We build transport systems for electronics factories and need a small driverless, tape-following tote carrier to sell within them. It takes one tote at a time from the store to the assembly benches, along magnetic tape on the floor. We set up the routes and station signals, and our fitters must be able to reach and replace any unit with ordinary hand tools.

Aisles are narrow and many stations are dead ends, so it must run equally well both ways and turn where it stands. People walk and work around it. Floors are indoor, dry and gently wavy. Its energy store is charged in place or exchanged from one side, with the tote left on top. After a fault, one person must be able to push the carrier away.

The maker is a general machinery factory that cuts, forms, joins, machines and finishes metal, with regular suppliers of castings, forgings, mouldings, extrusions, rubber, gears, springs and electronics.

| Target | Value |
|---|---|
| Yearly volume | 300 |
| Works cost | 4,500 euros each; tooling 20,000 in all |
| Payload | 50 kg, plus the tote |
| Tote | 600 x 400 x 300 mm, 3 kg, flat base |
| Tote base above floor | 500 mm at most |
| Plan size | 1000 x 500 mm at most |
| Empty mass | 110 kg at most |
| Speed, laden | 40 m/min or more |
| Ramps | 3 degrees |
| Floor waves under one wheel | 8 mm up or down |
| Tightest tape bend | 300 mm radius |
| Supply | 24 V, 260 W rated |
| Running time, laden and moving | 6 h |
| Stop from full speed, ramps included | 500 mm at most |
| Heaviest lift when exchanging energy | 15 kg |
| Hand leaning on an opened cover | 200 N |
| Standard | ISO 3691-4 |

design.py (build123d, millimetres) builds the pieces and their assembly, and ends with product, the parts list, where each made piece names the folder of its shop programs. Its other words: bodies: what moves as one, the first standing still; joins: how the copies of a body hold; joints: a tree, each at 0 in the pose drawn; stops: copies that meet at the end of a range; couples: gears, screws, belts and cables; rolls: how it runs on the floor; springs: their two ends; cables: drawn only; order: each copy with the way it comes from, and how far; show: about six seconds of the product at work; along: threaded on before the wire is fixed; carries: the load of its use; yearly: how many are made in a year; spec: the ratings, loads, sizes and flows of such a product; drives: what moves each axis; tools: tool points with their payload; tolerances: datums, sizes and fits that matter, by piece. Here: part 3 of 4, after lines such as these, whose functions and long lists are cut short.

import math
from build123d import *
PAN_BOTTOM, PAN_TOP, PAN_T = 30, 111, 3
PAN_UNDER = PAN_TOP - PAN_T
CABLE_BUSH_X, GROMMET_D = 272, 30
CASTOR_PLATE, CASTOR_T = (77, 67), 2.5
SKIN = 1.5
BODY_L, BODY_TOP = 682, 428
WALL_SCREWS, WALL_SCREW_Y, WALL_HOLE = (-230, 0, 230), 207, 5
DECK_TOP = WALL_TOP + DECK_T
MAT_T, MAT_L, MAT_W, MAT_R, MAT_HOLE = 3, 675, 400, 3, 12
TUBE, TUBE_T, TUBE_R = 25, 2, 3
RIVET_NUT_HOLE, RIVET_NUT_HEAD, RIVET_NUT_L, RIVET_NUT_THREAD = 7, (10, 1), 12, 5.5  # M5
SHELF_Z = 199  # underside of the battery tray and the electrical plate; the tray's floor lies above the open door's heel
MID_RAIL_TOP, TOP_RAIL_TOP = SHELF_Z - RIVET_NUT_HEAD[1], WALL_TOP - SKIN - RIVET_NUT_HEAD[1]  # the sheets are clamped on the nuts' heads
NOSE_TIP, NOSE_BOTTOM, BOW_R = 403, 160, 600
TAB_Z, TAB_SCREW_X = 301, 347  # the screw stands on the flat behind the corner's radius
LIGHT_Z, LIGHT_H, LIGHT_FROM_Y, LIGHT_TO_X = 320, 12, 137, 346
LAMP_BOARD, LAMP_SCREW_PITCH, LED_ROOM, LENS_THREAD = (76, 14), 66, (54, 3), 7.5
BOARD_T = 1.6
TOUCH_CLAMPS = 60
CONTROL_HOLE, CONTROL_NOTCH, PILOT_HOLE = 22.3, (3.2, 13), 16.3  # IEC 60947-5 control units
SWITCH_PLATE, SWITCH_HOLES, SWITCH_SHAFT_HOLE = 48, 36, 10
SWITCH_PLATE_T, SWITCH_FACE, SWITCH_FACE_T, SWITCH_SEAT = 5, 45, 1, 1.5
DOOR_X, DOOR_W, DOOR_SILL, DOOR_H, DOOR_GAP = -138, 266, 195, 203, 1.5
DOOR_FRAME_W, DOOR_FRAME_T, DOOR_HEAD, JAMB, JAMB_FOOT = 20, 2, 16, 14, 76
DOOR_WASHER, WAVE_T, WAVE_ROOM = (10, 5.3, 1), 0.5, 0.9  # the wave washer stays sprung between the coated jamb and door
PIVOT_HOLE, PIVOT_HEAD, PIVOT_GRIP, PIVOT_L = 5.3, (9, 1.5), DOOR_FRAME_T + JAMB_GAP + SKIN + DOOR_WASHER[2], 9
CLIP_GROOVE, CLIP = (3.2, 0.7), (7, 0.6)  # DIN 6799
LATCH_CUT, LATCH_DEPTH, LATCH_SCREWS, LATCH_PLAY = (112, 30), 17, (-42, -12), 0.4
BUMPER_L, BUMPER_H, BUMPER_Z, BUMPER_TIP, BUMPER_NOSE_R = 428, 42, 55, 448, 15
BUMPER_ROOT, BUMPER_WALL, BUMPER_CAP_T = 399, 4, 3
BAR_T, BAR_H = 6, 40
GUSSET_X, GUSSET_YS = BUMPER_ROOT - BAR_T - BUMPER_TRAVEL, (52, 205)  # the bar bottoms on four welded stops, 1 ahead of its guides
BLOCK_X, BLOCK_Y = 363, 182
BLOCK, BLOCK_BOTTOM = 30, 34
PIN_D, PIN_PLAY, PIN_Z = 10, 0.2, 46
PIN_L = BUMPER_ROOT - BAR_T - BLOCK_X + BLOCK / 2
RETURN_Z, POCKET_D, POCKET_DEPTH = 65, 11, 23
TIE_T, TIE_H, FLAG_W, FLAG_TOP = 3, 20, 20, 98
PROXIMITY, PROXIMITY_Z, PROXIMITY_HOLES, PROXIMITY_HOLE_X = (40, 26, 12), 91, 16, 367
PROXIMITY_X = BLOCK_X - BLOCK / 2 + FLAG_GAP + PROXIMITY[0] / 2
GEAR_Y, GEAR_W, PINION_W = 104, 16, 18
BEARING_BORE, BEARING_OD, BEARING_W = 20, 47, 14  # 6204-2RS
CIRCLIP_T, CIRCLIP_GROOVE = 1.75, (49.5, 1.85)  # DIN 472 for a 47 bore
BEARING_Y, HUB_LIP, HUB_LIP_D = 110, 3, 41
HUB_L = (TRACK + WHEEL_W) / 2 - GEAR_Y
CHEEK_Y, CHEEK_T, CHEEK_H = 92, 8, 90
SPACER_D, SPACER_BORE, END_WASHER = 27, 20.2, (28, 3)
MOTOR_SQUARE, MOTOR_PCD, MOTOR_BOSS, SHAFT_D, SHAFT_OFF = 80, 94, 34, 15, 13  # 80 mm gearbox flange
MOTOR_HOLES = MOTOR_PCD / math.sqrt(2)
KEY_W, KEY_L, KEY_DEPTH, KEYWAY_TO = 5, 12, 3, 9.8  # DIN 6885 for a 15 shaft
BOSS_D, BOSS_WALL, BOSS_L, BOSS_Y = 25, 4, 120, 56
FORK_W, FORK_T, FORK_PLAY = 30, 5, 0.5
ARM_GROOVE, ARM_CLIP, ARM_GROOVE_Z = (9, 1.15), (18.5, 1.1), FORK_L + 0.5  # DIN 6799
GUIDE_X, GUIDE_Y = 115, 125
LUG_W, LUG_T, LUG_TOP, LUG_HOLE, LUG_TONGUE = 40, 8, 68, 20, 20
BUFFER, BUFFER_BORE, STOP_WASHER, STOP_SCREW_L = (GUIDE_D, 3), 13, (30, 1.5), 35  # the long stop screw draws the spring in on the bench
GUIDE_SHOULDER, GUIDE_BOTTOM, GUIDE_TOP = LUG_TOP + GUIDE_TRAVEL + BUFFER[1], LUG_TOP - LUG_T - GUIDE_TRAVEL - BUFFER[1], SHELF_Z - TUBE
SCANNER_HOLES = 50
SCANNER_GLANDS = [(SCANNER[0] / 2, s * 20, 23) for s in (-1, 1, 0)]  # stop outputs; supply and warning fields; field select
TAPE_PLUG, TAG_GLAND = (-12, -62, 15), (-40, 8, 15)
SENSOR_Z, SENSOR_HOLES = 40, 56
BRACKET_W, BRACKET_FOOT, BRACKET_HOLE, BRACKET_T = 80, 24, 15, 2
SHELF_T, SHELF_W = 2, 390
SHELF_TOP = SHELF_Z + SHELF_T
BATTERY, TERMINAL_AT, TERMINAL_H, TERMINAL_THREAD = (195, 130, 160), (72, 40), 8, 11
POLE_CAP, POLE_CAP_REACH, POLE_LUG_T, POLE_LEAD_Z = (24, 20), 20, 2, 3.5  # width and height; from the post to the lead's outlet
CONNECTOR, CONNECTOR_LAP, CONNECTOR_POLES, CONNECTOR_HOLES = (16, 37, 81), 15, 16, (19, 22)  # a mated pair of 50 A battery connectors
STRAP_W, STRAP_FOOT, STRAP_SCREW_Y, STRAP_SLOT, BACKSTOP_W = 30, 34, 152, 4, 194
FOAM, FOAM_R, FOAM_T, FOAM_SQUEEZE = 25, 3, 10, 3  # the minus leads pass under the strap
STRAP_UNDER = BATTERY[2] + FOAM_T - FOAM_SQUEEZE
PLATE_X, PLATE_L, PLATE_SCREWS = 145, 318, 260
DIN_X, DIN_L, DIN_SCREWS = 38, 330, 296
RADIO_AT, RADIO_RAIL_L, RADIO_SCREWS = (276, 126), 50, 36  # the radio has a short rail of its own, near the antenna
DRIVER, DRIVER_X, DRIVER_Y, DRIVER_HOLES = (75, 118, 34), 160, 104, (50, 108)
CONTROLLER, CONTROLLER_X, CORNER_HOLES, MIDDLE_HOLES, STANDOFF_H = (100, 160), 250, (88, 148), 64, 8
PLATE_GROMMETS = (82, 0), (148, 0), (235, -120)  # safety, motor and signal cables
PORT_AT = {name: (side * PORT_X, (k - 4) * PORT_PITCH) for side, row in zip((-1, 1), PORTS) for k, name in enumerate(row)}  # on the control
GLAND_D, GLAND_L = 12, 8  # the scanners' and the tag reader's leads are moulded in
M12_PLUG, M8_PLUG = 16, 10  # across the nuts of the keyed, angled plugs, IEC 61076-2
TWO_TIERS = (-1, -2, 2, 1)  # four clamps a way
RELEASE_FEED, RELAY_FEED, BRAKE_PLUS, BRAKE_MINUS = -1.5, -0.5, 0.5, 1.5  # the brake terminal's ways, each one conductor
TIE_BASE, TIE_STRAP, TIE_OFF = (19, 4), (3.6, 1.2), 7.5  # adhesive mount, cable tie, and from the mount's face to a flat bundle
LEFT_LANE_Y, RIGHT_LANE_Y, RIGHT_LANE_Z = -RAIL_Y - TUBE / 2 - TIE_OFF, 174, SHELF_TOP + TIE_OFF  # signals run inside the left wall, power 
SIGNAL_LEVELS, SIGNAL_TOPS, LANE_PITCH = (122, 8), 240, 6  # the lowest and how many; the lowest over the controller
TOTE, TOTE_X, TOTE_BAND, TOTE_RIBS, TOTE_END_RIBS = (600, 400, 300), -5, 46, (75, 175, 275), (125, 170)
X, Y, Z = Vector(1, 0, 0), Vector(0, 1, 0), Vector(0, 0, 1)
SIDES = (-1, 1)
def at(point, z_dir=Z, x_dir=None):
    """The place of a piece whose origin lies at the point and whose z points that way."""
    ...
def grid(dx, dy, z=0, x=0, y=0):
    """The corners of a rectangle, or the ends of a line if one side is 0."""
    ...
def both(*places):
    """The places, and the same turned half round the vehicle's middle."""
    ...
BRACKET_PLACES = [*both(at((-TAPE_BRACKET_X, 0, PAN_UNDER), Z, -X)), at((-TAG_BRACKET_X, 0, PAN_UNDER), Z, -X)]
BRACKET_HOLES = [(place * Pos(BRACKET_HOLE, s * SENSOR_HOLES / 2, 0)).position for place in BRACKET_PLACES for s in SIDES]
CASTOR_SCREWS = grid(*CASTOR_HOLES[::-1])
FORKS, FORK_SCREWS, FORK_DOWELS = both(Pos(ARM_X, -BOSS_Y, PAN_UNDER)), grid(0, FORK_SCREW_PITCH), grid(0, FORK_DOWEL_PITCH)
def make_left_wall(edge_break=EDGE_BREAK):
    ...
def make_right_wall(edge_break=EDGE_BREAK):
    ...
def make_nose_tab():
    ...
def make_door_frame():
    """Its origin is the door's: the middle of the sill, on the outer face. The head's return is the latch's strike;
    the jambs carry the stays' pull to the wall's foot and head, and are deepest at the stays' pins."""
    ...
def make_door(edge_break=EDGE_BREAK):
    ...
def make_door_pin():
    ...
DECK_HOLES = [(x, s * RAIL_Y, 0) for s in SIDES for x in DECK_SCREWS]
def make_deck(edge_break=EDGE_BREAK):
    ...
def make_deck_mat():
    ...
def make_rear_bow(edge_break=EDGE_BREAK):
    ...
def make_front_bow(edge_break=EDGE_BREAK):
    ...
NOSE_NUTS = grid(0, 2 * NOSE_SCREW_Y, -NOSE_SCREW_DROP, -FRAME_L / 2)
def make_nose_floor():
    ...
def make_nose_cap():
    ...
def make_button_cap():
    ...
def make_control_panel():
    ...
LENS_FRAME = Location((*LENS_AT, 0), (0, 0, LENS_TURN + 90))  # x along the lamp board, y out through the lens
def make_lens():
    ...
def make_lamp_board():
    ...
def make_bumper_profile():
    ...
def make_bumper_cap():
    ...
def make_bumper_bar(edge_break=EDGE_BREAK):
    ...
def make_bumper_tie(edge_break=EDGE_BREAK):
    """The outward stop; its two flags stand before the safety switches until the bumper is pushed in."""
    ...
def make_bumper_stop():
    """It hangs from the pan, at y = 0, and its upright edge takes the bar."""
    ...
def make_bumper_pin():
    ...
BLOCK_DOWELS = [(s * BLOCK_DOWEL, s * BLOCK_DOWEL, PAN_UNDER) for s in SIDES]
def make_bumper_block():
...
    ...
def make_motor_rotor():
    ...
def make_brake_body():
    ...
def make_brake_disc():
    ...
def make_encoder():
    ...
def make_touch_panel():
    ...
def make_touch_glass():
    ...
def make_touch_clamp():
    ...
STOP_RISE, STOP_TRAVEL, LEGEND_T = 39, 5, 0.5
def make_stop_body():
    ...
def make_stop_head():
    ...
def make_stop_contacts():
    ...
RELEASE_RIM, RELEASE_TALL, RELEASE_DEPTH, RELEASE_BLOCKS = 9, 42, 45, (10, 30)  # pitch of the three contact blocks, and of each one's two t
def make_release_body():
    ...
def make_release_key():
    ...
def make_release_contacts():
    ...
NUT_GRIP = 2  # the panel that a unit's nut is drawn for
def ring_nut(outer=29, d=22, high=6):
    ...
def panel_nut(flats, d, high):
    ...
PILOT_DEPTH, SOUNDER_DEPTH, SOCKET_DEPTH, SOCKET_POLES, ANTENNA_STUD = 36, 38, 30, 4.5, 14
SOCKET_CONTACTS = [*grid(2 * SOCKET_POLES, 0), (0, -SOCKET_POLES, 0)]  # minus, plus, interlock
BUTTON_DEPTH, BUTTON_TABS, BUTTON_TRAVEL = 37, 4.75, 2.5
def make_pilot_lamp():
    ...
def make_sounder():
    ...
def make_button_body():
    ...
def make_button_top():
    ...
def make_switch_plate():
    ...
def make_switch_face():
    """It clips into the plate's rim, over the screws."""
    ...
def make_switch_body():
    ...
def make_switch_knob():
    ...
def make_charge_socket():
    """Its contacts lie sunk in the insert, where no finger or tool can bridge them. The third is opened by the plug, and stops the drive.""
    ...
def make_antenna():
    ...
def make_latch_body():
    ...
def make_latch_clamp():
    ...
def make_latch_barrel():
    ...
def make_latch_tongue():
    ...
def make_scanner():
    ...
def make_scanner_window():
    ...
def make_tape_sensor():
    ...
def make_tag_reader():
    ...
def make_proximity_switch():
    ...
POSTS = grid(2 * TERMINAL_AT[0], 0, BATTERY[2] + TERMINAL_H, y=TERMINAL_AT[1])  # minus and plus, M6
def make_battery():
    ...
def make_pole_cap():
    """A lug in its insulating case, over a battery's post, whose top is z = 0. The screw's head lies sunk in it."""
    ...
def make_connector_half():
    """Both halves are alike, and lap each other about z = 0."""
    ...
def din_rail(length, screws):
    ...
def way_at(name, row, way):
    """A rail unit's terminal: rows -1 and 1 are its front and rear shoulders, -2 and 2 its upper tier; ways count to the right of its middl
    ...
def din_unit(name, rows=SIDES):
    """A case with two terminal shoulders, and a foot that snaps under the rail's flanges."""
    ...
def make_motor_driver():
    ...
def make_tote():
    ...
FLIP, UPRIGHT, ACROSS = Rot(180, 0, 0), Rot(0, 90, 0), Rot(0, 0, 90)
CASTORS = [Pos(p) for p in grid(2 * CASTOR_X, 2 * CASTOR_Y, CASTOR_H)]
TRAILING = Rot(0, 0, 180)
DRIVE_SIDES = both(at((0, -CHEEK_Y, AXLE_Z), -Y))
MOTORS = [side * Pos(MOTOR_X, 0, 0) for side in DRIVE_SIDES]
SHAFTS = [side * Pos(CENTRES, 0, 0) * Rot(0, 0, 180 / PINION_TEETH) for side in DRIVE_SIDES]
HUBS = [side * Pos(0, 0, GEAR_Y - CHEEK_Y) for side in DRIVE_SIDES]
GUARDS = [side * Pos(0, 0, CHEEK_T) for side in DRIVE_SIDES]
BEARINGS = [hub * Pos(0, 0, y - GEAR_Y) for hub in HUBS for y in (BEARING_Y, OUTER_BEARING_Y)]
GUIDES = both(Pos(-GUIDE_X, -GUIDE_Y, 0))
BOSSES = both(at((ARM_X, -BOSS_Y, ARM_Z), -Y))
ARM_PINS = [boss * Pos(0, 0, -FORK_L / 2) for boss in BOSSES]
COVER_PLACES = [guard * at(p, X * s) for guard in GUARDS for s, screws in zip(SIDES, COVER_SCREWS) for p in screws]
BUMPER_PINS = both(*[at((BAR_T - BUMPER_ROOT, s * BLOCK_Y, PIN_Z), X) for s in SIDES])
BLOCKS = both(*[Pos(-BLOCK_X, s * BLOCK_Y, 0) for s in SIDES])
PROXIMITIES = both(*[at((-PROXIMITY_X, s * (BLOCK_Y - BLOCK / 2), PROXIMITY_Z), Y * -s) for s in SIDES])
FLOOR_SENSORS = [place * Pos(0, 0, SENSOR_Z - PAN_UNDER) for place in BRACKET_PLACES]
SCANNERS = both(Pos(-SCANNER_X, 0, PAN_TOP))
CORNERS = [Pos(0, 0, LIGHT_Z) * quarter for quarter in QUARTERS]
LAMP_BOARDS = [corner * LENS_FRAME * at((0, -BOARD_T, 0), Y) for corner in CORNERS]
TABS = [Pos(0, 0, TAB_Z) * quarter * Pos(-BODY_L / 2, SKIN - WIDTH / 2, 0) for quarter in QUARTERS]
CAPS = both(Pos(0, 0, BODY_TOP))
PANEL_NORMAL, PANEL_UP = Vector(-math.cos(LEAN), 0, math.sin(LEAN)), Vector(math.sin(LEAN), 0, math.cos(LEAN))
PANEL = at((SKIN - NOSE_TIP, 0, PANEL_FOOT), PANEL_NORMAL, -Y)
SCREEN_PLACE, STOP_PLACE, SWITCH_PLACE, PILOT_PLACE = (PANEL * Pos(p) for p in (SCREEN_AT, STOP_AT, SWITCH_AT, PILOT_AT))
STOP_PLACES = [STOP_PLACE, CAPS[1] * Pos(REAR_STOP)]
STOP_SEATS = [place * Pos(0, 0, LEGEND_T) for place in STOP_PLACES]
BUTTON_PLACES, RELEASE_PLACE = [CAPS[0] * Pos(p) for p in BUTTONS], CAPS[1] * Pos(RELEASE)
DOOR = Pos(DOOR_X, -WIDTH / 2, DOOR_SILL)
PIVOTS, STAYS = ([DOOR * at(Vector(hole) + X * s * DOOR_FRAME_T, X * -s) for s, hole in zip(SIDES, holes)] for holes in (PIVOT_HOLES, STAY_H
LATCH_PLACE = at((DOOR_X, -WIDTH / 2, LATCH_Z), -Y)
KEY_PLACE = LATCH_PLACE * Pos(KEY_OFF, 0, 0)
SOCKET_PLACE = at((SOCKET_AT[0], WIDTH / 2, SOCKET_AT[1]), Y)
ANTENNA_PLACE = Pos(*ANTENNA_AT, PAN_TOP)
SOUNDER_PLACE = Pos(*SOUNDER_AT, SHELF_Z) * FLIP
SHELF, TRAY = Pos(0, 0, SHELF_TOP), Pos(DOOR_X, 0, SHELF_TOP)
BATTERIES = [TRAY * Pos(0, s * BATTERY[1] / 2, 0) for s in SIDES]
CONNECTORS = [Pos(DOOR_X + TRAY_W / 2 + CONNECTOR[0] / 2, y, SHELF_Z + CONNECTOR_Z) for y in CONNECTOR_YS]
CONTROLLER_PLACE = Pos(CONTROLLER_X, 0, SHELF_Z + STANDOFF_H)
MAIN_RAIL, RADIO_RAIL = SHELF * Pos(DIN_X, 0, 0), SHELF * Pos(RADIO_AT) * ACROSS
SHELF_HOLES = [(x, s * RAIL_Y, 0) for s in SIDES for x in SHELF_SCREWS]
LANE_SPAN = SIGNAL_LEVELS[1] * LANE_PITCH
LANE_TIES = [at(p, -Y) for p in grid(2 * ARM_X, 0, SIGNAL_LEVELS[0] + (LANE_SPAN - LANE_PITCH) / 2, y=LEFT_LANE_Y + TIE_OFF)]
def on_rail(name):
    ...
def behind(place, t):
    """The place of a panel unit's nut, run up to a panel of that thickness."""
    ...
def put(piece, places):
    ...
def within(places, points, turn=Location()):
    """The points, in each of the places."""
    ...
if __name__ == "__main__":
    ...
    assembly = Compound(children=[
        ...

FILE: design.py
        *put(make_dowel(), within(FORKS, FORK_DOWELS) + within(BLOCKS, BLOCK_DOWELS)),  # Dowel
        *put(make_bumper_stop(), both(*[at((-GUSSET_X, s * y, PAN_UNDER), -Y) for y in GUSSET_YS for s in SIDES])),  # Bumper stop
        *put(make_rivet_nut(), within([Pos(0, 0, TOP_RAIL_TOP)], DECK_HOLES) + within([Pos(0, 0, MID_RAIL_TOP)], SHELF_HOLES)),  # Rivet nut
        *put(clinch_nut(4), within([Pos(0, 0, PAN_T)], BRACKET_HOLES)),  # Bracket nut
        *put(make_cable_bush(), [Pos(p) for p in grid(2 * CABLE_BUSH_X, 0, PAN_TOP)]),  # Cable bush
        *put(cable_tie(LANE_SPAN, 5, TIE_OFF), LANE_TIES),  # Signal tie
        at((GUIDE_X + TUBE / 2, 0, SHELF_Z - TUBE / 2), X, Z) * cable_tie(26, 17, PLATE_GROMMETS[1][0] - GUIDE_X - TUBE / 2),  # Drive tie-1

        *put(make_castor_plate(), [place * ACROSS for place in CASTORS]),  # Castor plate
        *put(make_castor_fork(), [place * TRAILING for place in CASTORS]),  # Castor fork
        *put(make_castor_wheel(), [place * TRAILING for place in CASTORS]),  # Castor wheel
        *put(screw("ISO7380", 8, 12), within(CASTORS, CASTOR_SCREWS, Pos(0, 0, -CASTOR_T) * FLIP)),  # Castor screw

        *put(make_arm_fork(), FORKS),  # Arm fork
        *put(clinch_nut(6), within(FORKS, FORK_SCREWS, Pos(0, 0, -FORK_T) * FLIP)),  # Fork nut
        *put(screw("ISO4762", 6, 16), within(FORKS, FORK_SCREWS, Pos(0, 0, PAN_T + TUBE_T))),  # Fork screw
        *put(make_drive_cheek(), DRIVE_SIDES),  # Drive cheek
        *put(make_arm_boss(), BOSSES),  # Arm boss
        *put(make_spring_lug(), within(GUIDES, [(0, 0, LUG_TOP)])),  # Spring lug
        *put(make_arm_bush(), [boss * flip * Pos(0, 0, BOSS_L / 2) for boss in BOSSES for flip in (Location(), FLIP)]),  # Arm bush
        *put(make_arm_pin(), ARM_PINS),  # Arm pin
        *put(e_clip(ARM_GROOVE[0], *ARM_CLIP), within(ARM_PINS, [(0, 0, ARM_GROOVE_Z)], ACROSS)),  # Arm clip
        *put(make_axle(), DRIVE_SIDES),  # Axle
        *put(make_gearbox(), MOTORS),  # Gearbox
        *put(make_gearbox_shaft(), SHAFTS),  # Gearbox shaft
        *put(make_motor_stator(), MOTORS),  # Motor stator
        *put(make_motor_rotor(), MOTORS),  # Motor rotor
        *put(make_brake_body(), MOTORS),  # Brake body
        *put(make_brake_disc(), MOTORS),  # Brake disc
        *put(make_encoder(), MOTORS),  # Encoder
        *put(make_gear_guard(), GUARDS),  # Gear guard
        *put(clinch_nut(3), within(COVER_PLACES, [(0, 0, -SKIN)], FLIP)),  # Cover nut
        *put(screw("ISO4762", 6, 20), within(DRIVE_SIDES, MOTOR_SCREWS, Pos(0, 0, CHEEK_T + SKIN))),  # Motor screw
        *put(make_key(), [shaft * at((SHAFT_D / 2 - KEY_DEPTH, 0, SHAFT_SHOULDER + PINION_W / 2), X, Z) for shaft in SHAFTS]),  # Pinion key
        *put(make_pinion(), within(SHAFTS, [(0, 0, SHAFT_SHOULDER)])),  # Pinion
        *put(ring(20, 5.3, 1.2), within(SHAFTS, [(0, 0, SHAFT_SHOULDER + PINION_W)])),  # Pinion washer
        *put(screw("ISO7380", 5, 12), within(SHAFTS, [(0, 0, SHAFT_SHOULDER + PINION_W + 1.2)])),  # Pinion screw
        *put(make_axle_collar(), within(DRIVE_SIDES, [(0, 0, CHEEK_T)])),  # Axle collar
        *put(make_wheel_hub(), HUBS),  # Wheel hub
        *put(make_wheel_tread(), within(HUBS, [(0, 0, RIM_MIDDLE)])),  # Wheel tread
        *put(make_wheel_gear(), HUBS),  # Wheel gear
        *put(screw("ISO10642", 6, 30), within(HUBS, GEAR_HOLES, FLIP)),  # Gear screw
        *put(make_bearing_inner(), BEARINGS),  # Bearing inner ring
        *put(make_bearing_outer(), BEARINGS),  # Bearing outer ring
        *put(make_bearing_spacer(), within(HUBS, [(0, 0, HUB_SEAT + BEARING_W)])),  # Bearing spacer
        *put(make_circlip(), within(HUBS, [(0, 0, HUB_SEAT - CIRCLIP_T)])),  # Circlip
        *put(make_axle_washer(), within(HUBS, [(0, 0, HUB_L - HUB_LIP)])),  # Axle washer
        *put(screw("ISO7380", 8, 20), within(HUBS, [(0, 0, HUB_L - HUB_LIP + END_WASHER[1])])),  # Axle screw
        *put(make_gear_cover(), GUARDS),  # Gear cover
        *put(screw("ISO7380", 3, 5), within(COVER_PLACES, [(0, 0, SKIN)])),  # Cover screw
        *put(make_guide_post(), within(GUIDES, [(0, 0, GUIDE_BOTTOM)])),  # Guide post
        *put(make_buffer(), within(GUIDES, [(0, 0, GUIDE_SHOULDER - BUFFER[1]), (0, 0, GUIDE_BOTTOM)])),  # Buffer
        *put(make_drive_spring(), within(GUIDES, [(0, 0, LUG_TOP)])),  # Drive spring
        *put(ring(STOP_WASHER[0], 8.4, STOP_WASHER[1]), within(GUIDES, [(0, 0, GUIDE_BOTTOM - STOP_WASHER[1])])),  # Stop washer
        *put(screw("ISO7380", 8, STOP_SCREW_L), within(GUIDES, [(0, 0, GUIDE_BOTTOM - STOP_WASHER[1])], FLIP)),  # Stop screw
        *put(screw("ISO4762", 8, 20), within(GUIDES, [(0, 0, SHELF_Z - TUBE + TUBE_T)])),  # Post screw

        *put(make_bumper_profile(), both(at((-BUMPER_ROOT, 0, BUMPER_Z), Y, -X))),  # Bumper profile
        *put(make_bumper_cap(), both(*[at((-BUMPER_ROOT, s * (BUMPER_L - BUMPER_CAP_T) / 2, BUMPER_Z), Y, -X) for s in SIDES])),  # Bumper cap
        *put(make_bumper_bar(), both(at((BAR_T - BUMPER_ROOT, 0, BUMPER_Z), -X, -Y))),  # Bumper bar
        *put(make_bumper_pin(), BUMPER_PINS),  # Bumper pin
        *put(screw("ISO10642", 5, 16), within(BUMPER_PINS, [(0, 0, -BAR_T)], FLIP)),  # Bar screw
        *put(make_bumper_tie(), both(at((BLOCK / 2 + TIE_T - BLOCK_X, 0, PIN_Z), -X, -Y))),  # Bumper tie
        *put(screw("ISO7380", 5, 12), within(BUMPER_PINS, [(0, 0, PIN_L + TIE_T)])),  # Tie screw

        *put(make_bumper_spring(), [Pos(0, 0, RETURN_Z - PIN_Z) * pin for pin in BUMPER_PINS]),  # Bumper spring
        *put(make_bumper_block(), BLOCKS),  # Bumper block
        *put(screw("ISO7380", 6, 20), within(BLOCKS, [(0, 0, PAN_TOP)])),  # Block screw
        *put(make_proximity_switch(), PROXIMITIES),  # Bumper switch
        *put(screw("ISO4762", 3, 20), within(PROXIMITIES, grid(0, PROXIMITY_HOLES, PROXIMITY[2], PROXIMITY_X - PROXIMITY_HOLE_X))),  # Bumper switch screw

        *put(make_sensor_bracket(), BRACKET_PLACES),  # Sensor bracket
        *put(screw("ISO7380", 4, 8), within([Pos(0, 0, -BRACKET_T)], BRACKET_HOLES, FLIP)),  # Bracket screw
        *put(make_tape_sensor(), FLOOR_SENSORS[:2]),  # Tape sensor
        FLOOR_SENSORS[2] * make_tag_reader(),  # Tag reader-1
        *put(screw("ISO7380", 4, 10), within(FLOOR_SENSORS, grid(0, SENSOR_HOLES, x=BRACKET_T), UPRIGHT)),  # Sensor screw
        *put(make_scanner(), SCANNERS),  # Scanner
        *put(make_scanner_window(), SCANNERS),  # Scanner window
        *put(screw("ISO7380", 4, 10), within(SCANNERS, grid(0, SCANNER_HOLES, -PAN_T), FLIP)),  # Scanner screw
        ANTENNA_PLACE * make_antenna(),  # Antenna-1
        behind(ANTENNA_PLACE, PAN_T) * panel_nut(17, 12, 4),  # Antenna nut-1

        Location() * make_left_wall(),  # Left wall-1
        Rot(0, 0, 180) * make_right_wall(),  # Right wall-1
        *put(make_nose_tab(), TABS),  # Nose tab
        *put(clinch_nut(4), both(*[Pos(x, -WALL_SCREW_Y, PAN_TOP + SKIN) for x in WALL_SCREWS])),  # Wall nut
        *put(screw("ISO7380", 4, 8), both(*[Pos(x, -WALL_SCREW_Y, PAN_UNDER) * FLIP for x in WALL_SCREWS])),  # Wall screw
        DOOR * make_door_frame(),  # Door frame-1
        DOOR * make_door(),  # Door-1
        *put(make_door_pin(), PIVOTS + STAYS),  # Door pin
        *put(ring(*DOOR_WASHER), within(PIVOTS + STAYS, [(0, 0, DOOR_FRAME_T + WAVE_ROOM), (0, 0, PIVOT_GRIP - DOOR_WASHER[2])])),  # Door washer
        *put(ring(*DOOR_WASHER[:2], WAVE_T), within(STAYS, [(0, 0, DOOR_FRAME_T)])),  # Stay wave washer
        *put(e_clip(CLIP_GROOVE[0], *CLIP), within(PIVOTS + STAYS, [(0, 0, PIVOT_GRIP + 0.05)])),  # Door clip
        LATCH_PLACE * make_latch_body(),  # Latch body-1
        LATCH_PLACE * make_latch_clamp(),  # Latch clamp-1
        KEY_PLACE * make_latch_barrel(),  # Latch barrel-1
        KEY_PLACE * make_latch_tongue(),  # Latch tongue-1
        *put(screw("ISO7380", 4, 8), within([LATCH_PLACE], [(x, 0, -LATCH_DEPTH - 1.5) for x in LATCH_SCREWS], FLIP)),  # Latch screw
        SOCKET_PLACE * make_charge_socket(),  # Charge socket-1
        behind(SOCKET_PLACE, SKIN) * ring_nut(),  # Charge socket nut-1

        Location() * make_front_bow(),  # Front bow-1
        Rot(0, 0, 180) * make_rear_bow(),  # Rear bow-1
        CAPS[0] * make_button_cap(),  # Button cap-1
        CAPS[1] * make_nose_cap(),  # Nose cap-1
        *put(make_nose_floor(), both(Pos(0, 0, NOSE_BOTTOM) * FLIP)),  # Nose floor
        *put(clinch_nut(5), within(CAPS, NOSE_NUTS, Pos(-SKIN, 0, 0) * Rot(0, -90, 0))),  # Nose nut
        *put(screw("ISO7380", 5, 8), within(CAPS, NOSE_NUTS, Pos(TUBE_T, 0, 0) * UPRIGHT)),  # Nose screw
        *put(screw("ISO7380", 3, 6), [tab * at((BODY_L / 2 - TAB_SCREW_X, -SKIN, 0), -Y) for tab in TABS]),  # Tab screw
        *put(make_lens(), [corner * LENS_FRAME for corner in CORNERS]),  # Lens
        *put(make_lamp_board(), LAMP_BOARDS),  # Lamp board
        *put(screw("ISO7380", 3, 8), within(LAMP_BOARDS, grid(LAMP_SCREW_PITCH, 0), FLIP)),  # Lamp screw
        PANEL * make_control_panel(),  # Control panel-1
        SCREEN_PLACE * make_touch_panel(),  # Touch panel-1
        SCREEN_PLACE * make_touch_glass(),  # Touch glass-1
        *put(make_touch_clamp(), [SCREEN_PLACE * place for place in both(*map(Pos, grid(TOUCH_CLAMPS, 0)))]),  # Touch clamp
        *put(ring(50, CONTROL_HOLE, LEGEND_T), STOP_PLACES),  # Stop legend
        *put(make_stop_body(), STOP_SEATS),  # Stop body
        *put(make_stop_head(), STOP_SEATS),  # Stop head
        *put(ring_nut(), [behind(place, SKIN) for place in STOP_PLACES]),  # Stop nut
        *put(make_stop_contacts(), STOP_SEATS),  # Stop contacts
        SWITCH_PLACE * make_switch_plate(),  # Main switch plate-1
        SWITCH_PLACE * make_switch_face(),  # Main switch face-1
        SWITCH_PLACE * make_switch_body(),  # Main switch body-1
        SWITCH_PLACE * Rot(0, 0, -45) * make_switch_knob(),  # Main switch knob-1
        *put(screw("ISO7380", 4, 12), within([SWITCH_PLACE], grid(SWITCH_HOLES, SWITCH_HOLES, SWITCH_SEAT))),  # Main switch screw
        PILOT_PLACE * make_pilot_lamp(),  # Pilot lamp-1
        behind(PILOT_PLACE, SKIN) * ring_nut(20, 16, 4),  # Pilot lamp nut-1
        *put(make_button_body(), BUTTON_PLACES),  # Button body
        *put(make_button_top(), BUTTON_PLACES),  # Button
        *put(panel_nut(22, 19, 3), [behind(place, SKIN) for place in BUTTON_PLACES]),  # Button nut
        RELEASE_PLACE * make_release_body(),  # Release body-1
        RELEASE_PLACE * make_release_key(),  # Release key-1
        behind(RELEASE_PLACE, SKIN) * ring_nut(),  # Release nut-1
        RELEASE_PLACE * make_release_contacts(),  # Release contacts-1

        Pos(DOOR_X, 0, SHELF_Z) * make_battery_tray(),  # Battery tray-1
        TRAY * Pos(0, PACK_HALF, 0) * make_battery_backstop(),  # Battery backstop-1
        TRAY * Pos(0, -STRAP_SCREW_Y, -SHELF_T) * FLIP * clinch_nut(6),  # Strap nut-1
        *put(make_connector_stud(), within([Pos(DOOR_X - SHELF_T, 0, SHELF_Z)], CONNECTOR_STUDS, UPRIGHT)),  # Connector stud
        *put(make_connector_half(), CONNECTORS),  # Battery socket
        *put(make_connector_nut(), within([Pos(DOOR_X + CONNECTOR[0], 0, SHELF_Z)], CONNECTOR_STUDS, UPRIGHT)),  # Connector nut
        *put(make_battery(), BATTERIES),  # Battery
        *put(make_pole_cap(), within(BATTERIES, POSTS[:1])),  # Pole lug
        *put(make_pole_cap(), within(BATTERIES, POSTS[1:])),  # Pole fuse
        *put(screw("ISO7380", 6, 10), within(BATTERIES, POSTS, Pos(0, 0, POLE_LUG_T))),  # Pole screw
        *put(make_connector_half(), [place * Rot(0, 180, 0) for place in CONNECTORS]),  # Battery plug
        TRAY * make_battery_strap(),  # Battery strap-1
        *put(make_strap_pad(), within(BATTERIES, [(0, 0, STRAP_UNDER - FOAM_T)])),  # Strap pad
        TRAY * Pos(0, -STRAP_SCREW_Y, SHELF_T) * make_wing_screw(),  # Wing screw-1
        Pos(0, 0, SHELF_Z) * make_electrical_plate(),  # Electrical plate-1
        *put(screw("ISO7380", 5, 16), within([SHELF], SHELF_HOLES)),  # Shelf screw
        *put(clinch_nut(4), within([Pos(0, 0, SHELF_Z)], DIN_HOLES + DRIVER_SCREWS, FLIP)),  # Plate nut
        *put(make_grommet(), within([SHELF], PLATE_GROMMETS)),  # Plate grommet
        SHELF * Pos(PLATE_X - PLATE_L / 2 + 11, RIGHT_LANE_Y, 0) * cable_tie(5 * LANE_PITCH, 5, TIE_OFF),  # Power tie-1
        SOUNDER_PLACE * make_sounder(),  # Sounder-1
        behind(SOUNDER_PLACE, SHELF_T) * ring_nut(),  # Sounder nut-1
        MAIN_RAIL * din_rail(DIN_L, DIN_SCREWS),  # DIN rail-1
        RADIO_RAIL * din_rail(RADIO_RAIL_L, RADIO_SCREWS),  # Radio rail-1
        *put(screw("ISO7380", 4, 6), within([SHELF], DIN_HOLES, Pos(0, 0, 1))),  # Rail screw
        on_rail("Fuse holder") * din_unit("Fuse holder"),  # Fuse holder-1
        on_rail("Terminal block") * din_unit("Terminal block"),  # Terminal block-1
        on_rail("Brake terminal") * din_unit("Brake terminal", TWO_TIERS),  # Brake terminal-1
        on_rail("Contactor") * din_unit("Contactor"),  # Contactor-1
        on_rail("Safety relay") * din_unit("Safety relay", TWO_TIERS),  # Safety relay-1
        on_rail("Converter") * din_unit("Converter"),  # Converter-1
        on_rail("Radio") * din_unit("Radio"),  # Radio-1
        *put(make_motor_driver(), within([SHELF], grid(0, 2 * DRIVER_Y, x=DRIVER_X))),  # Motor driver
        *put(screw("ISO7380", 4, 8), within([SHELF], DRIVER_SCREWS, Pos(0, 0, 3))),  # Driver screw
        *put(ring(4.2, 3, STANDOFF_H), within([Pos(0, 0, SHELF_Z)], STANDOFFS)),  # Standoff
        CONTROLLER_PLACE * make_controller_board(),  # Controller board-1
        *put(screw("ISO7380", 3, 6), within([CONTROLLER_PLACE], CONTROLLER_HOLES, Pos(0, 0, BOARD_T))),  # Board screw

        Pos(0, 0, DECK_TOP) * make_deck(),  # Deck-1
        Pos(0, 0, DECK_TOP) * make_deck_mat(),  # Deck mat-1
        *put(screw("ISO7380", 5, 16), within([Pos(0, 0, DECK_TOP)], DECK_HOLES)),  # Deck screw
        Pos(TOTE_X, 0, DECK_TOP + MAT_T) * make_tote(),  # Tote-1
    ])


# Wiring

BEND_RATIO = 3.4  # radius of a cable's bends, in diameters
SLOT_PITCH = 5.5  # of the signal cables in their grommet
LOOP_Z = 132, 152  # the left and the right motor's leads cross the drive's bay
SAFETY_Z = SHELF_Z - TUBE - 3  # the bumpers' and scanners' stop leads run under the spring tubes
SELECT_Z = SAFETY_Z - 5  # and the scanners' field-select leads under them
HARNESS_Z, NOSE_LEAD_Z = SHELF_TOP + 17, 365
BRAKE_WAY = (112, -8), (112, -140)  # the brakes' cores run between the rail units and the left driver
END_TURNS = both(Location())


def cable(d, finish, corners, arm=None):
    """Straight runs with a bend at each corner. If it starts on an arm, its first bend hangs free."""
    corners = [Vector(p) for p in corners]
    ways = [(b - a).normalized() for a, b in zip(corners, corners[1:])]
    points = [(arm or "chassis", corners[0], ways[0])]
    for corner, before, after in list(zip(corners[1:], ways, ways[1:]))[bool(arm):]:
        cut = BEND_RATIO * d * math.tan(math.radians(before.get_angle(after)) / 2)
        points += [("chassis", corner - before * cut, before), ("chassis", corner + after * cut, after)]
    points.append(("chassis", corners[-1], ways[-1]))
    return {"d": d, "finish": f"{finish} rubber", "through": [[body, [round(v, 2) for v in p], [round(v, 3) for v in way]] for body, p, way in points]}


def point(place, *offset):
    return (place * Pos(*offset)).position


def level(p, z):
    return Vector(p.X, p.Y, z)


def over(start, end, z, *via):
    """Up out of one terminal, across at that height, and down into another."""
    return [start, level(start, z), *[(x, y, z) for x, y in via], level(end, z), end]


def terminal(name, row, way):
    return point(on_rail(name), way_at(name, row, way))


def driver_terminal(side, way):
    """Seven ways, counted outward from the vehicle's middle: phases, safe torque off, encoder in, minus, plus, CAN, encoder out."""
    return point(SHELF, DRIVER_X - DRIVER[0] / 2 + 10, side * (DRIVER_Y + 12 * (way - 3)), DRIVER[2] + 8)


def connector(k, pole, end):
    """Where a lead enters the k-th battery's socket (-1) or plug (1), at its minus (-1) or plus pole."""
    return point(CONNECTORS[k - 1], 0, pole * CONNECTOR_POLES / 2, end * CONNECTOR[2] / 2)


def port(name):
    return point(CONTROLLER_PLACE, *PORT_AT[name], BOARD_T)


def out_to(start, way, x):
    """Straight out of a unit's back, as far as x."""
    return [start, start + way * ((x - start.X) / way.X)]


def down_into(lead, end, z):
    return [*lead, level(end, z), end]


def lamp_lead(k, x):
    start = LAMP_BOARDS[k - 1].position
    return out_to(start, start - point(LAMP_BOARDS[k - 1], Z), x)


def scanner_lead(k, j, x):
    return out_to(point(SCANNERS[k - 1], Vector(SCANNER_GLANDS[j]) + X * GLAND_L), X, x)


def tape_lead(k):
    start, rise = point(FLOOR_SENSORS[k - 1], plug_outlet(TAPE_PLUG, Z, X, M12_PLUG)), point(END_TURNS[k - 1], 6 - CABLE_BUSH_X, 3, 0)
    return [start, Vector(rise.X, start.Y, start.Z), level(rise, start.Z)]


def button(k, x):
    return point(BUTTON_PLACES[k - 1], x, 0, -BUTTON_DEPTH)


def release_contact(place, end):
    """A terminal of the key switch: block -1 closes when the key is turned, and blocks 0 and 1 open."""
    return point(RELEASE_PLACE, place * RELEASE_BLOCKS[0], end * RELEASE_BLOCKS[1] / 2, -RELEASE_DEPTH)


def battery_lead(k, pole, finish):
    """Short and sleeved, from a post over the lid to the battery's own plug; it leaves the vehicle with the battery."""
    start, end = point(BATTERIES[k - 1], pole * TERMINAL_AT[0] + POLE_CAP_REACH, TERMINAL_AT[1], BATTERY[2] + POLE_LEAD_Z), connector(k, pole, 1)
    aside = [start + X * 10, Vector(start.X + 30, end.Y, start.Z)] if pole < 0 else []
    return cable(4.5, finish, down_into([start, *aside], end, start.Z))


def pack_lead(finish, start, away, end, z):
    """Down out of a battery's socket, so far aside, and up and over to a rail unit."""
    low = level(start, HARNESS_Z)
    return cable(4.5, finish, [start, low, *over(low + away, end, z)])


def socket_lead(finish, j, reach, end, z=None):
    """Out of the charging socket's back, and across to a rail unit, at the socket's height or at z."""
    lead = [point(SOCKET_PLACE, Vector(SOCKET_CONTACTS[j]) - Z * depth) for depth in (SOCKET_DEPTH, reach)]
    return cable(3, finish, down_into([*lead, level(lead[1], z)] if z else lead, end, z or lead[0].Z))


def rear_lead(finish, start, x, end, z):
    """Down out of the rear lid, forward to x, and on at that height to a rail unit."""
    low = level(start, NOSE_LEAD_Z)
    return cable(4, finish, down_into([start, low, Vector(x + 20, low.Y, low.Z), Vector(x, low.Y, z)], end, z))


def antenna_lead(under, above, y, z):
    """Under the pan to the rear bush, and up between the right mid rail and the wall."""
    start, x = point(ANTENNA_PLACE, 0, 0, -ANTENNA_STUD), CABLE_BUSH_X
    lead = [start, level(start, under), (x, start.Y, under), (x, 8, under), (x, 8, above), (x, y, above), (x, y, z)]
    return cable(3, "black", down_into(lead, terminal("Radio", 1, -1), z))


def from_panel(start, x):
    return out_to(start, -PANEL_NORMAL, x)


def from_lid(start, x):
    low = level(start, NOSE_LEAD_Z)
    return [start, low, Vector(x, low.Y, low.Z)]


def right_lane(lead, place, rise, end, z):
    """From the front nose along the right mid rail, up at rise, and over to a rail unit."""
    x, y = lead[-1].X, RIGHT_LANE_Y + place * LANE_PITCH
    return down_into([*lead, level(lead[-1], RIGHT_LANE_Z), (x, y, RIGHT_LANE_Z), (rise, y, RIGHT_LANE_Z), (rise, y, z)], end, z)


def signal(name, d, lead, slot, low, top):
    """To its level over the pan, along the left wall if it comes from the front, and through its place in the grommet to the controller."""
    z = SIGNAL_LEVELS[0] + low * LANE_PITCH
    start, rise = level(lead[-1], z), Vector(*PLATE_GROMMETS[2], z) + Vector(slot) * SLOT_PITCH
    lane = [(start.X, LEFT_LANE_Y, z), (rise.X, LEFT_LANE_Y, z)] if start.X < 0 else []
    return cable(d, "grey", [*lead, *[start] * (start != lead[-1]), *lane, *over(rise, port(name), SIGNAL_TOPS + top * LANE_PITCH)])


def safety_lead(lead, k, lane, slot, end, top, z=SAFETY_Z):
    """Under the shelf, past the motors' leads, and through its place in the grommet to the safety relay."""
    rise = Vector(*PLATE_GROMMETS[0], z) + Vector(slot) * SLOT_PITCH
    return cable(3.5, "yellow", [*lead, level(lead[-1], z), point(END_TURNS[k - 1], -PLATE_GROMMETS[1][0], lane, z), *over(rise, end, top)])


def bumper_lead(k, side, *way):
    """Four cores from a safety switch, its supply and both outputs, round the bumper's stop and up through the pan."""
    x, turn = -CABLE_BUSH_X - 6, GUSSET_YS[0] + 30
    return safety_lead([point(END_TURNS[k - 1], px, side * py, PROXIMITY_Z) for px, py in (
        (6 - PROXIMITY_X, BLOCK_Y - BLOCK / 2 - PROXIMITY[2]), (6 - PROXIMITY_X, turn), (x, turn), (x, 4))], k, side * 22, *way)


def drive_lead(k, j, d, finish, end, top, core=0, *via):
    """From a plug of the gearmotor; it hangs in a bow between the arm and the tie under the shelf. The cores of a twin lead are -1 and 1."""
    side, beside = SIDES[k - 1], Y * core * 0.55 * d
    start = point(MOTORS[k - 1], plug_outlet(*MOTOR_PLUGS[j])) + beside
    rise = Vector(PLATE_GROMMETS[1][0] - 4 * side, 7 * side * (1 - j), LOOP_Z[k - 1]) + beside
    return cable(d, finish, [start, level(start, rise.Z), *over(rise, end, top, *via)], f"{('left', 'right')[k - 1]} suspension")


# Rails: 24 V battery, two 12 V 33 Ah in series, each with a 30 A fuse on its plus post and its own keyed plug; 20 A fuse, main switch, terminal block; 4 mm2.
#   24 V drive, from the block through one pole of the contactor to each driver, limited to 4 A continuous and 11 A for 2 s; 2.5 mm2, red and black.
#   24 V logic, through a 4 A fuse to the 60 W converter, and on (blue, two cores) to the safety relay and the controller, 1.6 A, and 0.6 A for the brakes.
#     The converter's minus is the battery's. The controller has a 2 A fuse of its own, and makes 5 V and 3.3 V.
#   24 V brake release, 0.6 A, live only with the vehicle switched off: from the main switch's 0 contact (2.5 mm2) through a 2 A fuse to the brake terminal; 0.75 mm2.
#   Charging, 8 A, from the socket through a 10 A fuse to the battery; 1.5 mm2.
# Each driver: three phases of 1.5 mm2 (orange), Hall sensors and encoder (green), safe torque off (yellow); CAN from the controller, to which it reports the battery's voltage.
# Safety relay, 25 inputs (yellow): two channels from each stop button, each scanner's stop field and each of the four bumper switches; the charging socket's
#     interlock, the brake release's third contact, the contactor's mirror contact, and the reset button, which it feeds itself; RUN from the controller,
#     as 24 V; and both tracks of each encoder (green), looped through its driver. Two channels that disagree, or a switch that fails its test, stop the vehicle.
#   Four outputs open together: the contactor's coil, both drivers' safe torque off, and the brakes' feed. The drivers don't feed the brakes.
#   Four more select the stop fields, an opposite pair to each scanner, on a lead of its own. A scanner has its long field, 600 past the bumper, while either
#     wheel runs toward its end at over 0.1 m/s. Else it has its short one, which ends inside the bumper's stroke: so the vehicle docks, is reset and backs away.
#   Laden, 145 kg, it stops from 0.78 m/s in 300: 40 of delay and 260 on the brakes. From 0.1 m/s it stops in 9, and 10 of the bumper's stroke are left.
#   The controller slows to 0.3 m/s for the leading scanner's outer warning field (1350), halts for its inner one (750), and docks at 0.08 m/s; it ramps at 0.5 m/s2.
# Brakes (red and black, 0.3 A each): across the brake terminal's plus and minus ways. At rest the key switch passes the relay's feed to the plus way; held
#   turned, it passes the release's feed, and the vehicle can be pushed. With the main switch on, a turned or jammed key sets the brakes and trips the relay.
# Controller, each on its own port with its supply (grey): two tape sensors on CAN; touch panel, tag reader and radio on RS-485;
#   the scanners' warning fields, start, pause, and the relay's state and charging signal on isolated inputs; four lamps, pilot lamp, sounder and RUN on outputs.
#   Each bus has a TVS array at its ports. Buses, buttons, lamps, scanners and the safety relay each have a plug of their own series or pin count.
# The fuse holder has two ways a pole: logic, brake release, charging and main from the left; a comb joins the fronts of the last two.
# The terminal block's four left ways are minus. The contactor's two right ways are its poles.
# Start and pause share 24 V (red) on their commons, the front tabs. The middle tabs make, and each has a core of its own to the buttons' port.
# Each cable ends at one point of its unit, without its cores' ferrules or the boards' plugs
CABLES = [
    # Power
    *[battery_lead(k, pole, finish) for k in (1, 2) for pole, finish in ((-1, "black"), (1, "red"))],
    cable(4.5, "black", over(connector(1, 1, -1), connector(2, -1, -1), HARNESS_Z)),
    pack_lead("black", connector(1, -1, -1), Vector(16, 28), terminal("Terminal block", -1, 0), 262),
    pack_lead("red", connector(2, 1, -1), Y * 32, terminal("Fuse holder", -1, 3.5), 278),
    cable(4.5, "red", right_lane(from_panel(point(SWITCH_PLACE, -10, 0, -32), -296), 1, 34, terminal("Fuse holder", 1, 2.5), 268)),
    cable(4.5, "red", right_lane(from_panel(point(SWITCH_PLACE, 10, 0, -32), -290), 0, 46, terminal("Terminal block", 1, 3), 288)),
    socket_lead("red", 1, 66, terminal("Fuse holder", 1, 0.5)),
    socket_lead("black", 0, 52, terminal("Terminal block", 1, -1)),
    cable(4.5, "red", over(terminal("Terminal block", -1, 2), terminal("Contactor", -1, 1), 292)),
    cable(4.5, "red", over(terminal("Terminal block", -1, 1), terminal("Contactor", -1, 2), 298)),
    cable(3.6, "red", over(terminal("Contactor", 1, 2), driver_terminal(1, 4), 298)),
    cable(3.6, "black", over(terminal("Terminal block", 1, 0), driver_terminal(1, 3), 280)),
    cable(3.6, "red", over(terminal("Contactor", 1, 1), driver_terminal(-1, 4), 284)),
    cable(3.6, "black", over(terminal("Terminal block", 1, -2), driver_terminal(-1, 3), 316)),
    cable(3, "red", over(terminal("Terminal block", 1, 1), terminal("Fuse holder", -1, -2.5), 288)),
    cable(3, "red", over(terminal("Fuse holder", 1, -3.5), terminal("Converter", 1, 1.5), 300)),
    cable(3, "black", over(terminal("Terminal block", -1, -3), terminal("Converter", 1, 0.5), 336)),
    cable(4, "blue", over(terminal("Converter", -1, -0.5), terminal("Safety relay", -1, -3.5), 318)),
    cable(4, "blue", over(terminal("Converter", 1, -1.5), port("supply"), 258)),
    # Brakes
    cable(3.6, "red", right_lane(from_panel(point(SWITCH_PLACE, 0, -12, -32), -302), 2, 24, terminal("Fuse holder", -1, -1.5), 290)),
    cable(2.5, "red", over(terminal("Fuse holder", 1, -1.5), terminal("Brake terminal", -1, RELEASE_FEED), 368)),
    cable(2.5, "red", over(release_contact(-1, -1), terminal("Brake terminal", 1, RELEASE_FEED), 310)),
    cable(2.5, "yellow", over(terminal("Safety relay", -1, -2.5), terminal("Brake terminal", -1, RELAY_FEED), 350)),
    cable(2.5, "yellow", over(release_contact(0, -1), terminal("Brake terminal", 1, RELAY_FEED), 356)),
    cable(2.5, "red", over(release_contact(-1, 1), terminal("Brake terminal", -2, BRAKE_PLUS), 304)),
    cable(2.5, "red", over(release_contact(0, 1), terminal("Brake terminal", -1, BRAKE_PLUS), 344)),
    drive_lead(1, 1, 2, "red", terminal("Brake terminal", 2, BRAKE_PLUS), 270, 1, *BRAKE_WAY),
    drive_lead(2, 1, 2, "red", terminal("Brake terminal", 1, BRAKE_PLUS), 266, 1, *BRAKE_WAY),
    drive_lead(1, 1, 2, "black", terminal("Brake terminal", 2, BRAKE_MINUS), 254, -1, *BRAKE_WAY),
    drive_lead(2, 1, 2, "black", terminal("Brake terminal", 1, BRAKE_MINUS), 250, -1, *BRAKE_WAY),
    cable(2.5, "black", over(terminal("Terminal block", -1, -2), terminal("Brake terminal", -1, BRAKE_MINUS), 356)),
    # The stop circuit
    cable(4, "yellow", over(terminal("Safety relay", -1, 2.5), terminal("Contactor", -1, -2), 320)),
    cable(3.5, "yellow", over(terminal("Safety relay", 1, -2.5), driver_terminal(-1, 1), 310)),
    cable(3.5, "yellow", over(terminal("Safety relay", 1, 1.5), driver_terminal(1, 1), 310)),
    cable(4, "yellow", right_lane(from_panel(point(STOP_SEATS[0], 5, 0, -47), -266), -2, 8, terminal("Safety relay", -2, 3.5), 320)),
    rear_lead("yellow", point(STOP_SEATS[1], 5, 0, -47), 300, terminal("Safety relay", 1, -0.5), 334),
    cable(3, "yellow", right_lane(from_lid(button(3, 0), -276), -1, 64, terminal("Safety relay", -1, 3.5), 306)),
    socket_lead("yellow", 2, 50, terminal("Safety relay", 2, 3.5), 326),
    cable(2, "yellow", over(release_contact(1, -1), terminal("Safety relay", 2, -2.5), 362)),
    cable(2, "yellow", over(release_contact(1, 1), terminal("Safety relay", 1, -1.5), 344)),
    bumper_lead(1, -1, (-1, 0), terminal("Safety relay", 2, 1.5), 344),
    bumper_lead(1, 1, (-1, 1), terminal("Safety relay", -2, 1.5), 346),
    bumper_lead(2, -1, (1, -1), terminal("Safety relay", 1, 3.5), 310),
    bumper_lead(2, 1, (0, -1), terminal("Safety relay", 1, 2.5), 314),
    safety_lead(scanner_lead(1, 0, -300), 1, -30, (-1, -1), terminal("Safety relay", 2, 2.5), 320),
    safety_lead(scanner_lead(2, 0, 296), 2, -40, (0, 1), terminal("Safety relay", 2, -1.5), 324),
    # Field switching: both wheels' speeds in, and a select lead out to each scanner
    cable(4, "green", over(driver_terminal(-1, 6), terminal("Safety relay", 1, -3.5), 308)),
    cable(4, "green", over(driver_terminal(1, 6), terminal("Safety relay", 1, 0.5), 330)),
    safety_lead(scanner_lead(1, 2, -308), 1, -48, (0, 0), terminal("Safety relay", -1, -1.5), 322, SELECT_Z),
    safety_lead(scanner_lead(2, 2, 280), 2, 24, (1, 0), terminal("Safety relay", 2, -0.5), 320, SELECT_Z),
    # Motors
    drive_lead(1, 0, 7, "orange", driver_terminal(-1, 0), 276),
    drive_lead(2, 0, 7, "orange", driver_terminal(1, 0), 282),
    drive_lead(1, 2, 6, "green", driver_terminal(-1, 2), 310),
    drive_lead(2, 2, 6, "green", driver_terminal(1, 2), 316),
    # Signals
    cable(4, "grey", over(terminal("Safety relay", -2, 2.5), port("safety relay"), 354)),
    cable(4, "grey", over(terminal("Radio", -1, 1), port("radio"), 274)),
    cable(4, "grey", over(driver_terminal(-1, 5), port("left driver"), 258)),
    cable(4, "grey", over(driver_terminal(1, 5), port("right driver"), 268)),
    antenna_lead(78, 135, 208, 282),
    signal("front tape", 4.5, tape_lead(1), (0.5, 0), 1, 1),
    signal("tag reader", 4.5, [point(FLOOR_SENSORS[2], Vector(TAG_GLAND) + Z * GLAND_L)], (-1.5, 0), 3, 7),
    signal("front scanner", 4.5, scanner_lead(1, 1, -300), (-0.5, 0), 2, 7),
    signal("touch panel", 4.5, from_panel(point(SCREEN_PLACE, 0, -20, -33), -294), (-1, -1), 4, 9),
    signal("buttons", 4, from_lid(button(2, 0), -256), (1.5, 0), 5, 0),
    signal("pilot lamp", 3.5, from_panel(point(PILOT_PLACE, 0, 0, -PILOT_DEPTH), -270), (1, -1), 6, 3),
    signal("front left lamp", 3.5, lamp_lead(1, -304), (0, -1), 7, 4),
    signal("front right lamp", 3.5, lamp_lead(2, -256), (0, 1), 0, 0),
    signal("rear tape", 4.5, tape_lead(2), (-1, 1), 1, 3),
    signal("rear scanner", 4.5, scanner_lead(2, 1, 296), (1, 1), 2, 1),
    cable(2, "red", over(button(1, -BUTTON_TABS), button(2, -BUTTON_TABS) - Y, 382)),
    signal("buttons", 2, from_lid(button(1, 0), -250), (1.7, -0.7), 6.5, 2),
    cable(3.5, "grey", down_into(lamp_lead(3, 310), port("rear right lamp"), LIGHT_Z)),
    cable(3.5, "grey", down_into(lamp_lead(4, 310), port("rear left lamp"), LIGHT_Z)),
    cable(3.5, "grey", over(point(SOUNDER_PLACE, 0, 0, -SOUNDER_DEPTH), port("sounder"), 262)),
]


# The product

def n(name, *numbers):
    """Names of copies: those numbered, or the first."""
    return [f"{name}-{k}" for k in numbers or (1,)]


def upto(name, last, first=1):
    return n(name, *range(first, last + 1))


def share(name, each, k):
    """The k-th lot of so many copies."""
    return upto(name, each * k, each * (k - 1) + 1)


def joined(how, firsts, seconds):
    """Joins pair by pair; the shorter list's copies each take an equal run of the longer one's."""
    count = max(len(firsts), len(seconds))
    return [[firsts[k * len(firsts) // count], seconds[k * len(seconds) // count], how] for k in range(count)]


def step(copies, way=None, travel=40, **more):
    return {"put": copies, **({"from": list(way), "travel": travel} if way else {}), **more}


def group(name, *steps):
    return {"group": name, "steps": list(steps)}


def made(material, finish, *names, **more):
    return {name: {"folder": name.lower().replace(" ", "_"), "material": material, "finish": finish, **more} for name in names}


def standard(what, *names):
    return {name: {"bought": what} for name in names}


def unit(what, material, finish, grams, *threads, **more):
    return {"bought": what, "material": material, "finish": finish, "grams": grams, **({"threads": list(threads)} if threads else {}), **more}


def thread(d, start, way, length, male=False, pitch=None):
    pitch = pitch or {3: 0.5, 4: 0.7, 5: 0.8, 6: 1, 8: 1.25}[d]
    return {"male": male, "d": d, "pitch": pitch, "from": list(start), "to": list(Vector(start) + way * length)}


def tapped(d, points, way, length):
    return [thread(d, p, way, length) for p in points]


def joint(name, kind, on, place, axis, **more):
    return {"name": name, "type": kind, "on": on, "moves": name, "at": list(place.position), "axis": list(axis), **more}


WHITE, BLACK, ZINC = "#ebe7df paint", "#151617 paint", "zinc steel"
GEARMOTOR = "brushless motor 24 V 100 W 3000 rpm 0.32 N m, with 80 mm gearbox 15:1, spring brake 0.25 N m and encoder"
CASTOR = "swivel castor, top plate 77 x 67, 75 x 25 crowned polyurethane, 75 kg"

TOUCH, LATCH_UNIT = "touch panel 4.3 inch, 24 V 6 W, RS-485", "flush pull 124 x 40 with a quarter-turn key lock"
STOP = "emergency stop button 22 mm, 40 mm head, twist release, 2 NC"
MAIN_SWITCH = "rotary cam switch 25 A, 2 positions 0-1, change-over, break before make, plate 48 x 48"
KEY_SWITCH = "panel key switch 22 mm, 2 positions, spring return, 1 NO + 2 NC, positive opening"
BUTTON = "panel push button 19 mm, momentary, flush, change-over, 5 A"
BATTERY_CONNECTOR = "keyed battery connector pair, 2 poles, 50 A, held shut by its contact springs"
PILOT, SOUNDER = "signal lamp 16 mm, LED, 24 V AC/DC, red, screw terminals", "panel sounder 22 mm, 24 V 30 mA"
SOCKET, ANTENNA = "keyed flush charging socket for a 22 mm hole, 2 female contacts, 16 A, and an interlock contact", "puck antenna 2.4 GHz, 40 x 14, with a hollow M12 stud"
TIE = "nylon tie 3.6 wide on a self-adhesive mount 19 x 19"
SCANNER_UNIT = "infrared obstacle scanner 24 V 4 W, 3 m, two warning fields, a long and a short stop field chosen by two select inputs, two self-testing stop outputs"
BARREL, RING_NUT = thread(22, (0, 0, -0.5), -Z, 12.5, True, 1.5), thread(22, (0, 0, -NUT_GRIP), -Z, 6, pitch=1.5)

PIECES = {
    **made("mild steel S235", BLACK, "Chassis pan", "Castor pad", "Frame post", "Rail strut", "Mid rail", "Top rail", "End tube", "Spring tube", "Cross tube",
           "Fork tube", "Bumper stop"),
    **made("steel DC01", WHITE, "Left wall", "Right wall", "Door", "Front bow", "Rear bow", "Button cap", "Nose cap", "Nose floor"),
    **made("mild steel S235", WHITE, "Nose tab", "Door frame"),
    **made("steel DC01", BLACK, "Control panel"),  # coated in a second pass, with the white nose masked
    **made("steel DC01", ZINC, "Gear guard", "Gear cover", "Battery tray", "Battery backstop", "Battery strap"),
    **made("mild steel S235", ZINC, "Arm fork", "Drive cheek", "Arm boss", "Spring lug", "Bumper tie", "Axle washer"),
    **made("free-cutting steel 11SMnPb30", "blackened steel", "Axle collar", "Bearing spacer"),
    **made("steel C45", "bright steel", "Axle", "Arm pin", "Guide post"),
    **made("case-hardening steel 16MnCr5", "blackened steel", "Wheel gear", "Pinion"),
    **made("stainless steel 303", "stainless steel", "Door pin", "Bumper pin"),
    **made("stainless steel 304", "stainless steel", "Deck"),
    **made("galvanised steel DX51D", ZINC, "Electrical plate"),
    **made("aluminium 6061-T6", "aluminium", "Wheel hub", "Bumper bar"),
    **made("aluminium 5052-H32", "aluminium", "Sensor bracket"),
    **made("spring steel", "blackened steel", "Drive spring", "Bumper spring"),
    **made("TPU", "#b8321f plastic", "Wheel tread"),
    **made("rubber EPDM", "black rubber", "Bumper profile", "Bumper cap", "Deck mat"),
    **made("rubber NBR", "black rubber", "Buffer"),
    **made("foam", "dark grey foam", "Strap pad"),
    **made("acetal (POM)", "black plastic", "Bumper block"),
    **made("acrylic", "#ffc21f plastic", "Lens"),
    **made("FR4", "green", "Lamp board", "Controller board"),
    **standard("ISO7380 M3x5", "Cover screw"), **standard("ISO7380 M3x6", "Board screw"), **standard("ISO7380 M3x8", "Lamp screw"),
    **standard("ISO7380 M4x6", "Rail screw"), **standard("ISO7380 M4x8", "Wall screw", "Latch screw", "Bracket screw", "Driver screw"),
    **standard("ISO7380 M4x10", "Sensor screw", "Scanner screw"),
    **standard("ISO7380 M5x12", "Pinion screw", "Tie screw"), **standard("ISO7380 M5x16", "Deck screw", "Shelf screw"), **standard("ISO7380 M5x8", "Nose screw"),
    **standard("ISO7380 M6x10", "Pole screw"), **standard("ISO7380 M8x12", "Castor screw"), **standard("ISO7380 M8x20", "Axle screw"),
    **standard(f"ISO7380 M8x{STOP_SCREW_L}", "Stop screw"),
    **standard("ISO4762 M3x20", "Bumper switch screw"), **standard("ISO4762 M6x16", "Fork screw"),
    **standard("ISO4762 M6x20", "Motor screw"), **standard("ISO4762 M8x20", "Post screw"),
    **standard("ISO10642 M5x16", "Bar screw"), **standard("ISO10642 M6x30", "Gear screw"),
    **standard("CLINCH M3", "Cover nut"), **standard("CLINCH M4", "Wall nut", "Bracket nut", "Plate nut"),
    **standard("CLINCH M5", "Nose nut"), **standard("CLINCH M6", "Strap nut", "Fork nut"), **standard("STANDOFF M3x8", "Standoff"),
    **standard("STUD M3x25", "Connector stud"), **standard("ISO10511 M3", "Connector nut"),
    **standard("NYLON M5", "Door washer"), **standard("DIN137 M5", "Stay wave washer"), **standard("DIN6799 3.2", "Door clip"), **standard("DIN6799 9", "Arm clip"),
    **standard("BEARING 6204", "Bearing inner ring", "Bearing outer ring"),
    "Tab screw": {"bought": "ISO7380 M3x6", "finish": "stainless steel"},
    "Block screw": {"bought": "ISO7380 M6x20", "finish": "blackened steel"},
    "Main switch screw": {"bought": "ISO7380 M4x12", "finish": "blackened steel"},
    "Rivet nut": unit("blind rivet nut M5, flat head, sheet 0.5-3, steel", ZINC, ZINC, 2, thread(5, (0, 0, RIVET_NUT_THREAD - RIVET_NUT_L), -Z, RIVET_NUT_THREAD)),
    **{name: unit(TIE, "PA6", "white plastic", 2) for name in ("Signal tie", "Power tie", "Drive tie")},
    "Dowel": unit("weld stud, plain pin 4 x 8, ISO 13918 UT, steel 4.8, copper plated", "mild steel S235", "copper plated steel", 0.9),
    "Wing screw": unit("wing screw M6 x 10, DIN 316, zinc steel", ZINC, ZINC, 13, thread(6, (0, 0, 0), -Z, 10, True)),
    "Pinion key": unit("parallel key DIN6885 A 5 x 5 x 12, steel C45", "steel C45", "bright steel", 2.2),
    "Pinion washer": unit("penny washer M5 x 20", ZINC, ZINC, 2.8),
    "Stop washer": unit("penny washer M8 x 30", ZINC, ZINC, 7.7),
    "Circlip": unit("bore circlip DIN 472 47 x 1.75, groove 49.5 x 1.85", "spring steel", "blackened steel", 7, flexible=True),
    "Arm bush": unit("flanged sintered bush 12 x 18 x 12, flange 24 x 3", "sintered bronze SINT-A50, oil-soaked", "bronze, brass-coloured", 15),
    "Cable bush": unit("nylon snap bushing for a 30 mm hole, 25 bore, 3 mm panel", "PA6", "black plastic", 2.5, flexible=True),
    "Plate grommet": unit("rubber grommet for a 30 mm hole, 30 x 24, 2 mm panel", "rubber", "black rubber", 4.2, flexible=True),
    "Castor plate": unit(CASTOR, ZINC, ZINC, 153),
    "Castor fork": unit(CASTOR, ZINC, ZINC, 194),
    "Castor wheel": unit(CASTOR, "rubber", "grey", 87),
    "Gearbox": unit(GEARMOTOR, "aluminium", "#8d9195 paint", 750, *tapped(6, grid(MOTOR_HOLES, MOTOR_HOLES), -Z, 16)),
    "Gearbox shaft": unit(GEARMOTOR, "steel", "bright steel", 160, thread(5, (0, 0, SHAFT_END), -Z, 13)),
    "Motor stator": unit(GEARMOTOR, "aluminium and laminated steel", BLACK, 950),
    "Motor rotor": unit(GEARMOTOR, "steel", "bright steel", 380),
    "Brake body": unit(GEARMOTOR, "steel", ZINC, 180),
    "Brake disc": unit(GEARMOTOR, "aluminium with linings", "black", 13),
    "Encoder": unit(GEARMOTOR, "PBT", "black plastic", 45),
    "Bumper switch": unit("inductive safety switch 24 V 0.5 W, two self-testing outputs, PL d, on to 3.2 mm and off from 6 mm, block 40 x 26 x 12", "PBT", "#e8b010 plastic", 30),
    "Tape sensor": unit("magnetic tape sensor, 16 points, 24 V 1.5 W, CAN, 165 x 30 x 25", "aluminium", "black anodised", 250, *tapped(4, grid(0, SENSOR_HOLES), -X, 10)),
    "Tag reader": unit("RFID floor tag reader 24 V 2 W, RS-485", "ABS", "black plastic", 200, *tapped(4, grid(0, SENSOR_HOLES), -X, 10)),
    "Scanner": unit(SCANNER_UNIT, "aluminium", "#77736f paint", 330, *tapped(4, grid(0, SCANNER_HOLES), Z, 10)),
    "Scanner window": unit(SCANNER_UNIT, "PC", "#1a1410 plastic", 20),
    "Latch body": unit(LATCH_UNIT, "zinc", "#767b78 paint", 190, *tapped(4, [(x, 0, -LATCH_DEPTH) for x in LATCH_SCREWS], Z, 9)),
    "Latch clamp": unit(LATCH_UNIT, ZINC, ZINC, 70),
    "Latch barrel": unit(LATCH_UNIT, "zinc", "chrome", 35),
    "Latch tongue": unit(LATCH_UNIT, ZINC, ZINC, 20),
    "Charge socket": unit(SOCKET, "PA6", "black plastic", 19, BARREL),
    "Charge socket nut": unit(SOCKET, "PA6", "black plastic", 3, RING_NUT),
    "Antenna": unit(ANTENNA, "ABS", "black plastic", 35, thread(12, (0, 0, 0), -Z, ANTENNA_STUD, True, 1)),
    "Antenna nut": unit(ANTENNA, "brass", "nickel", 4, thread(12, (0, 0, -NUT_GRIP), -Z, 4, pitch=1)),
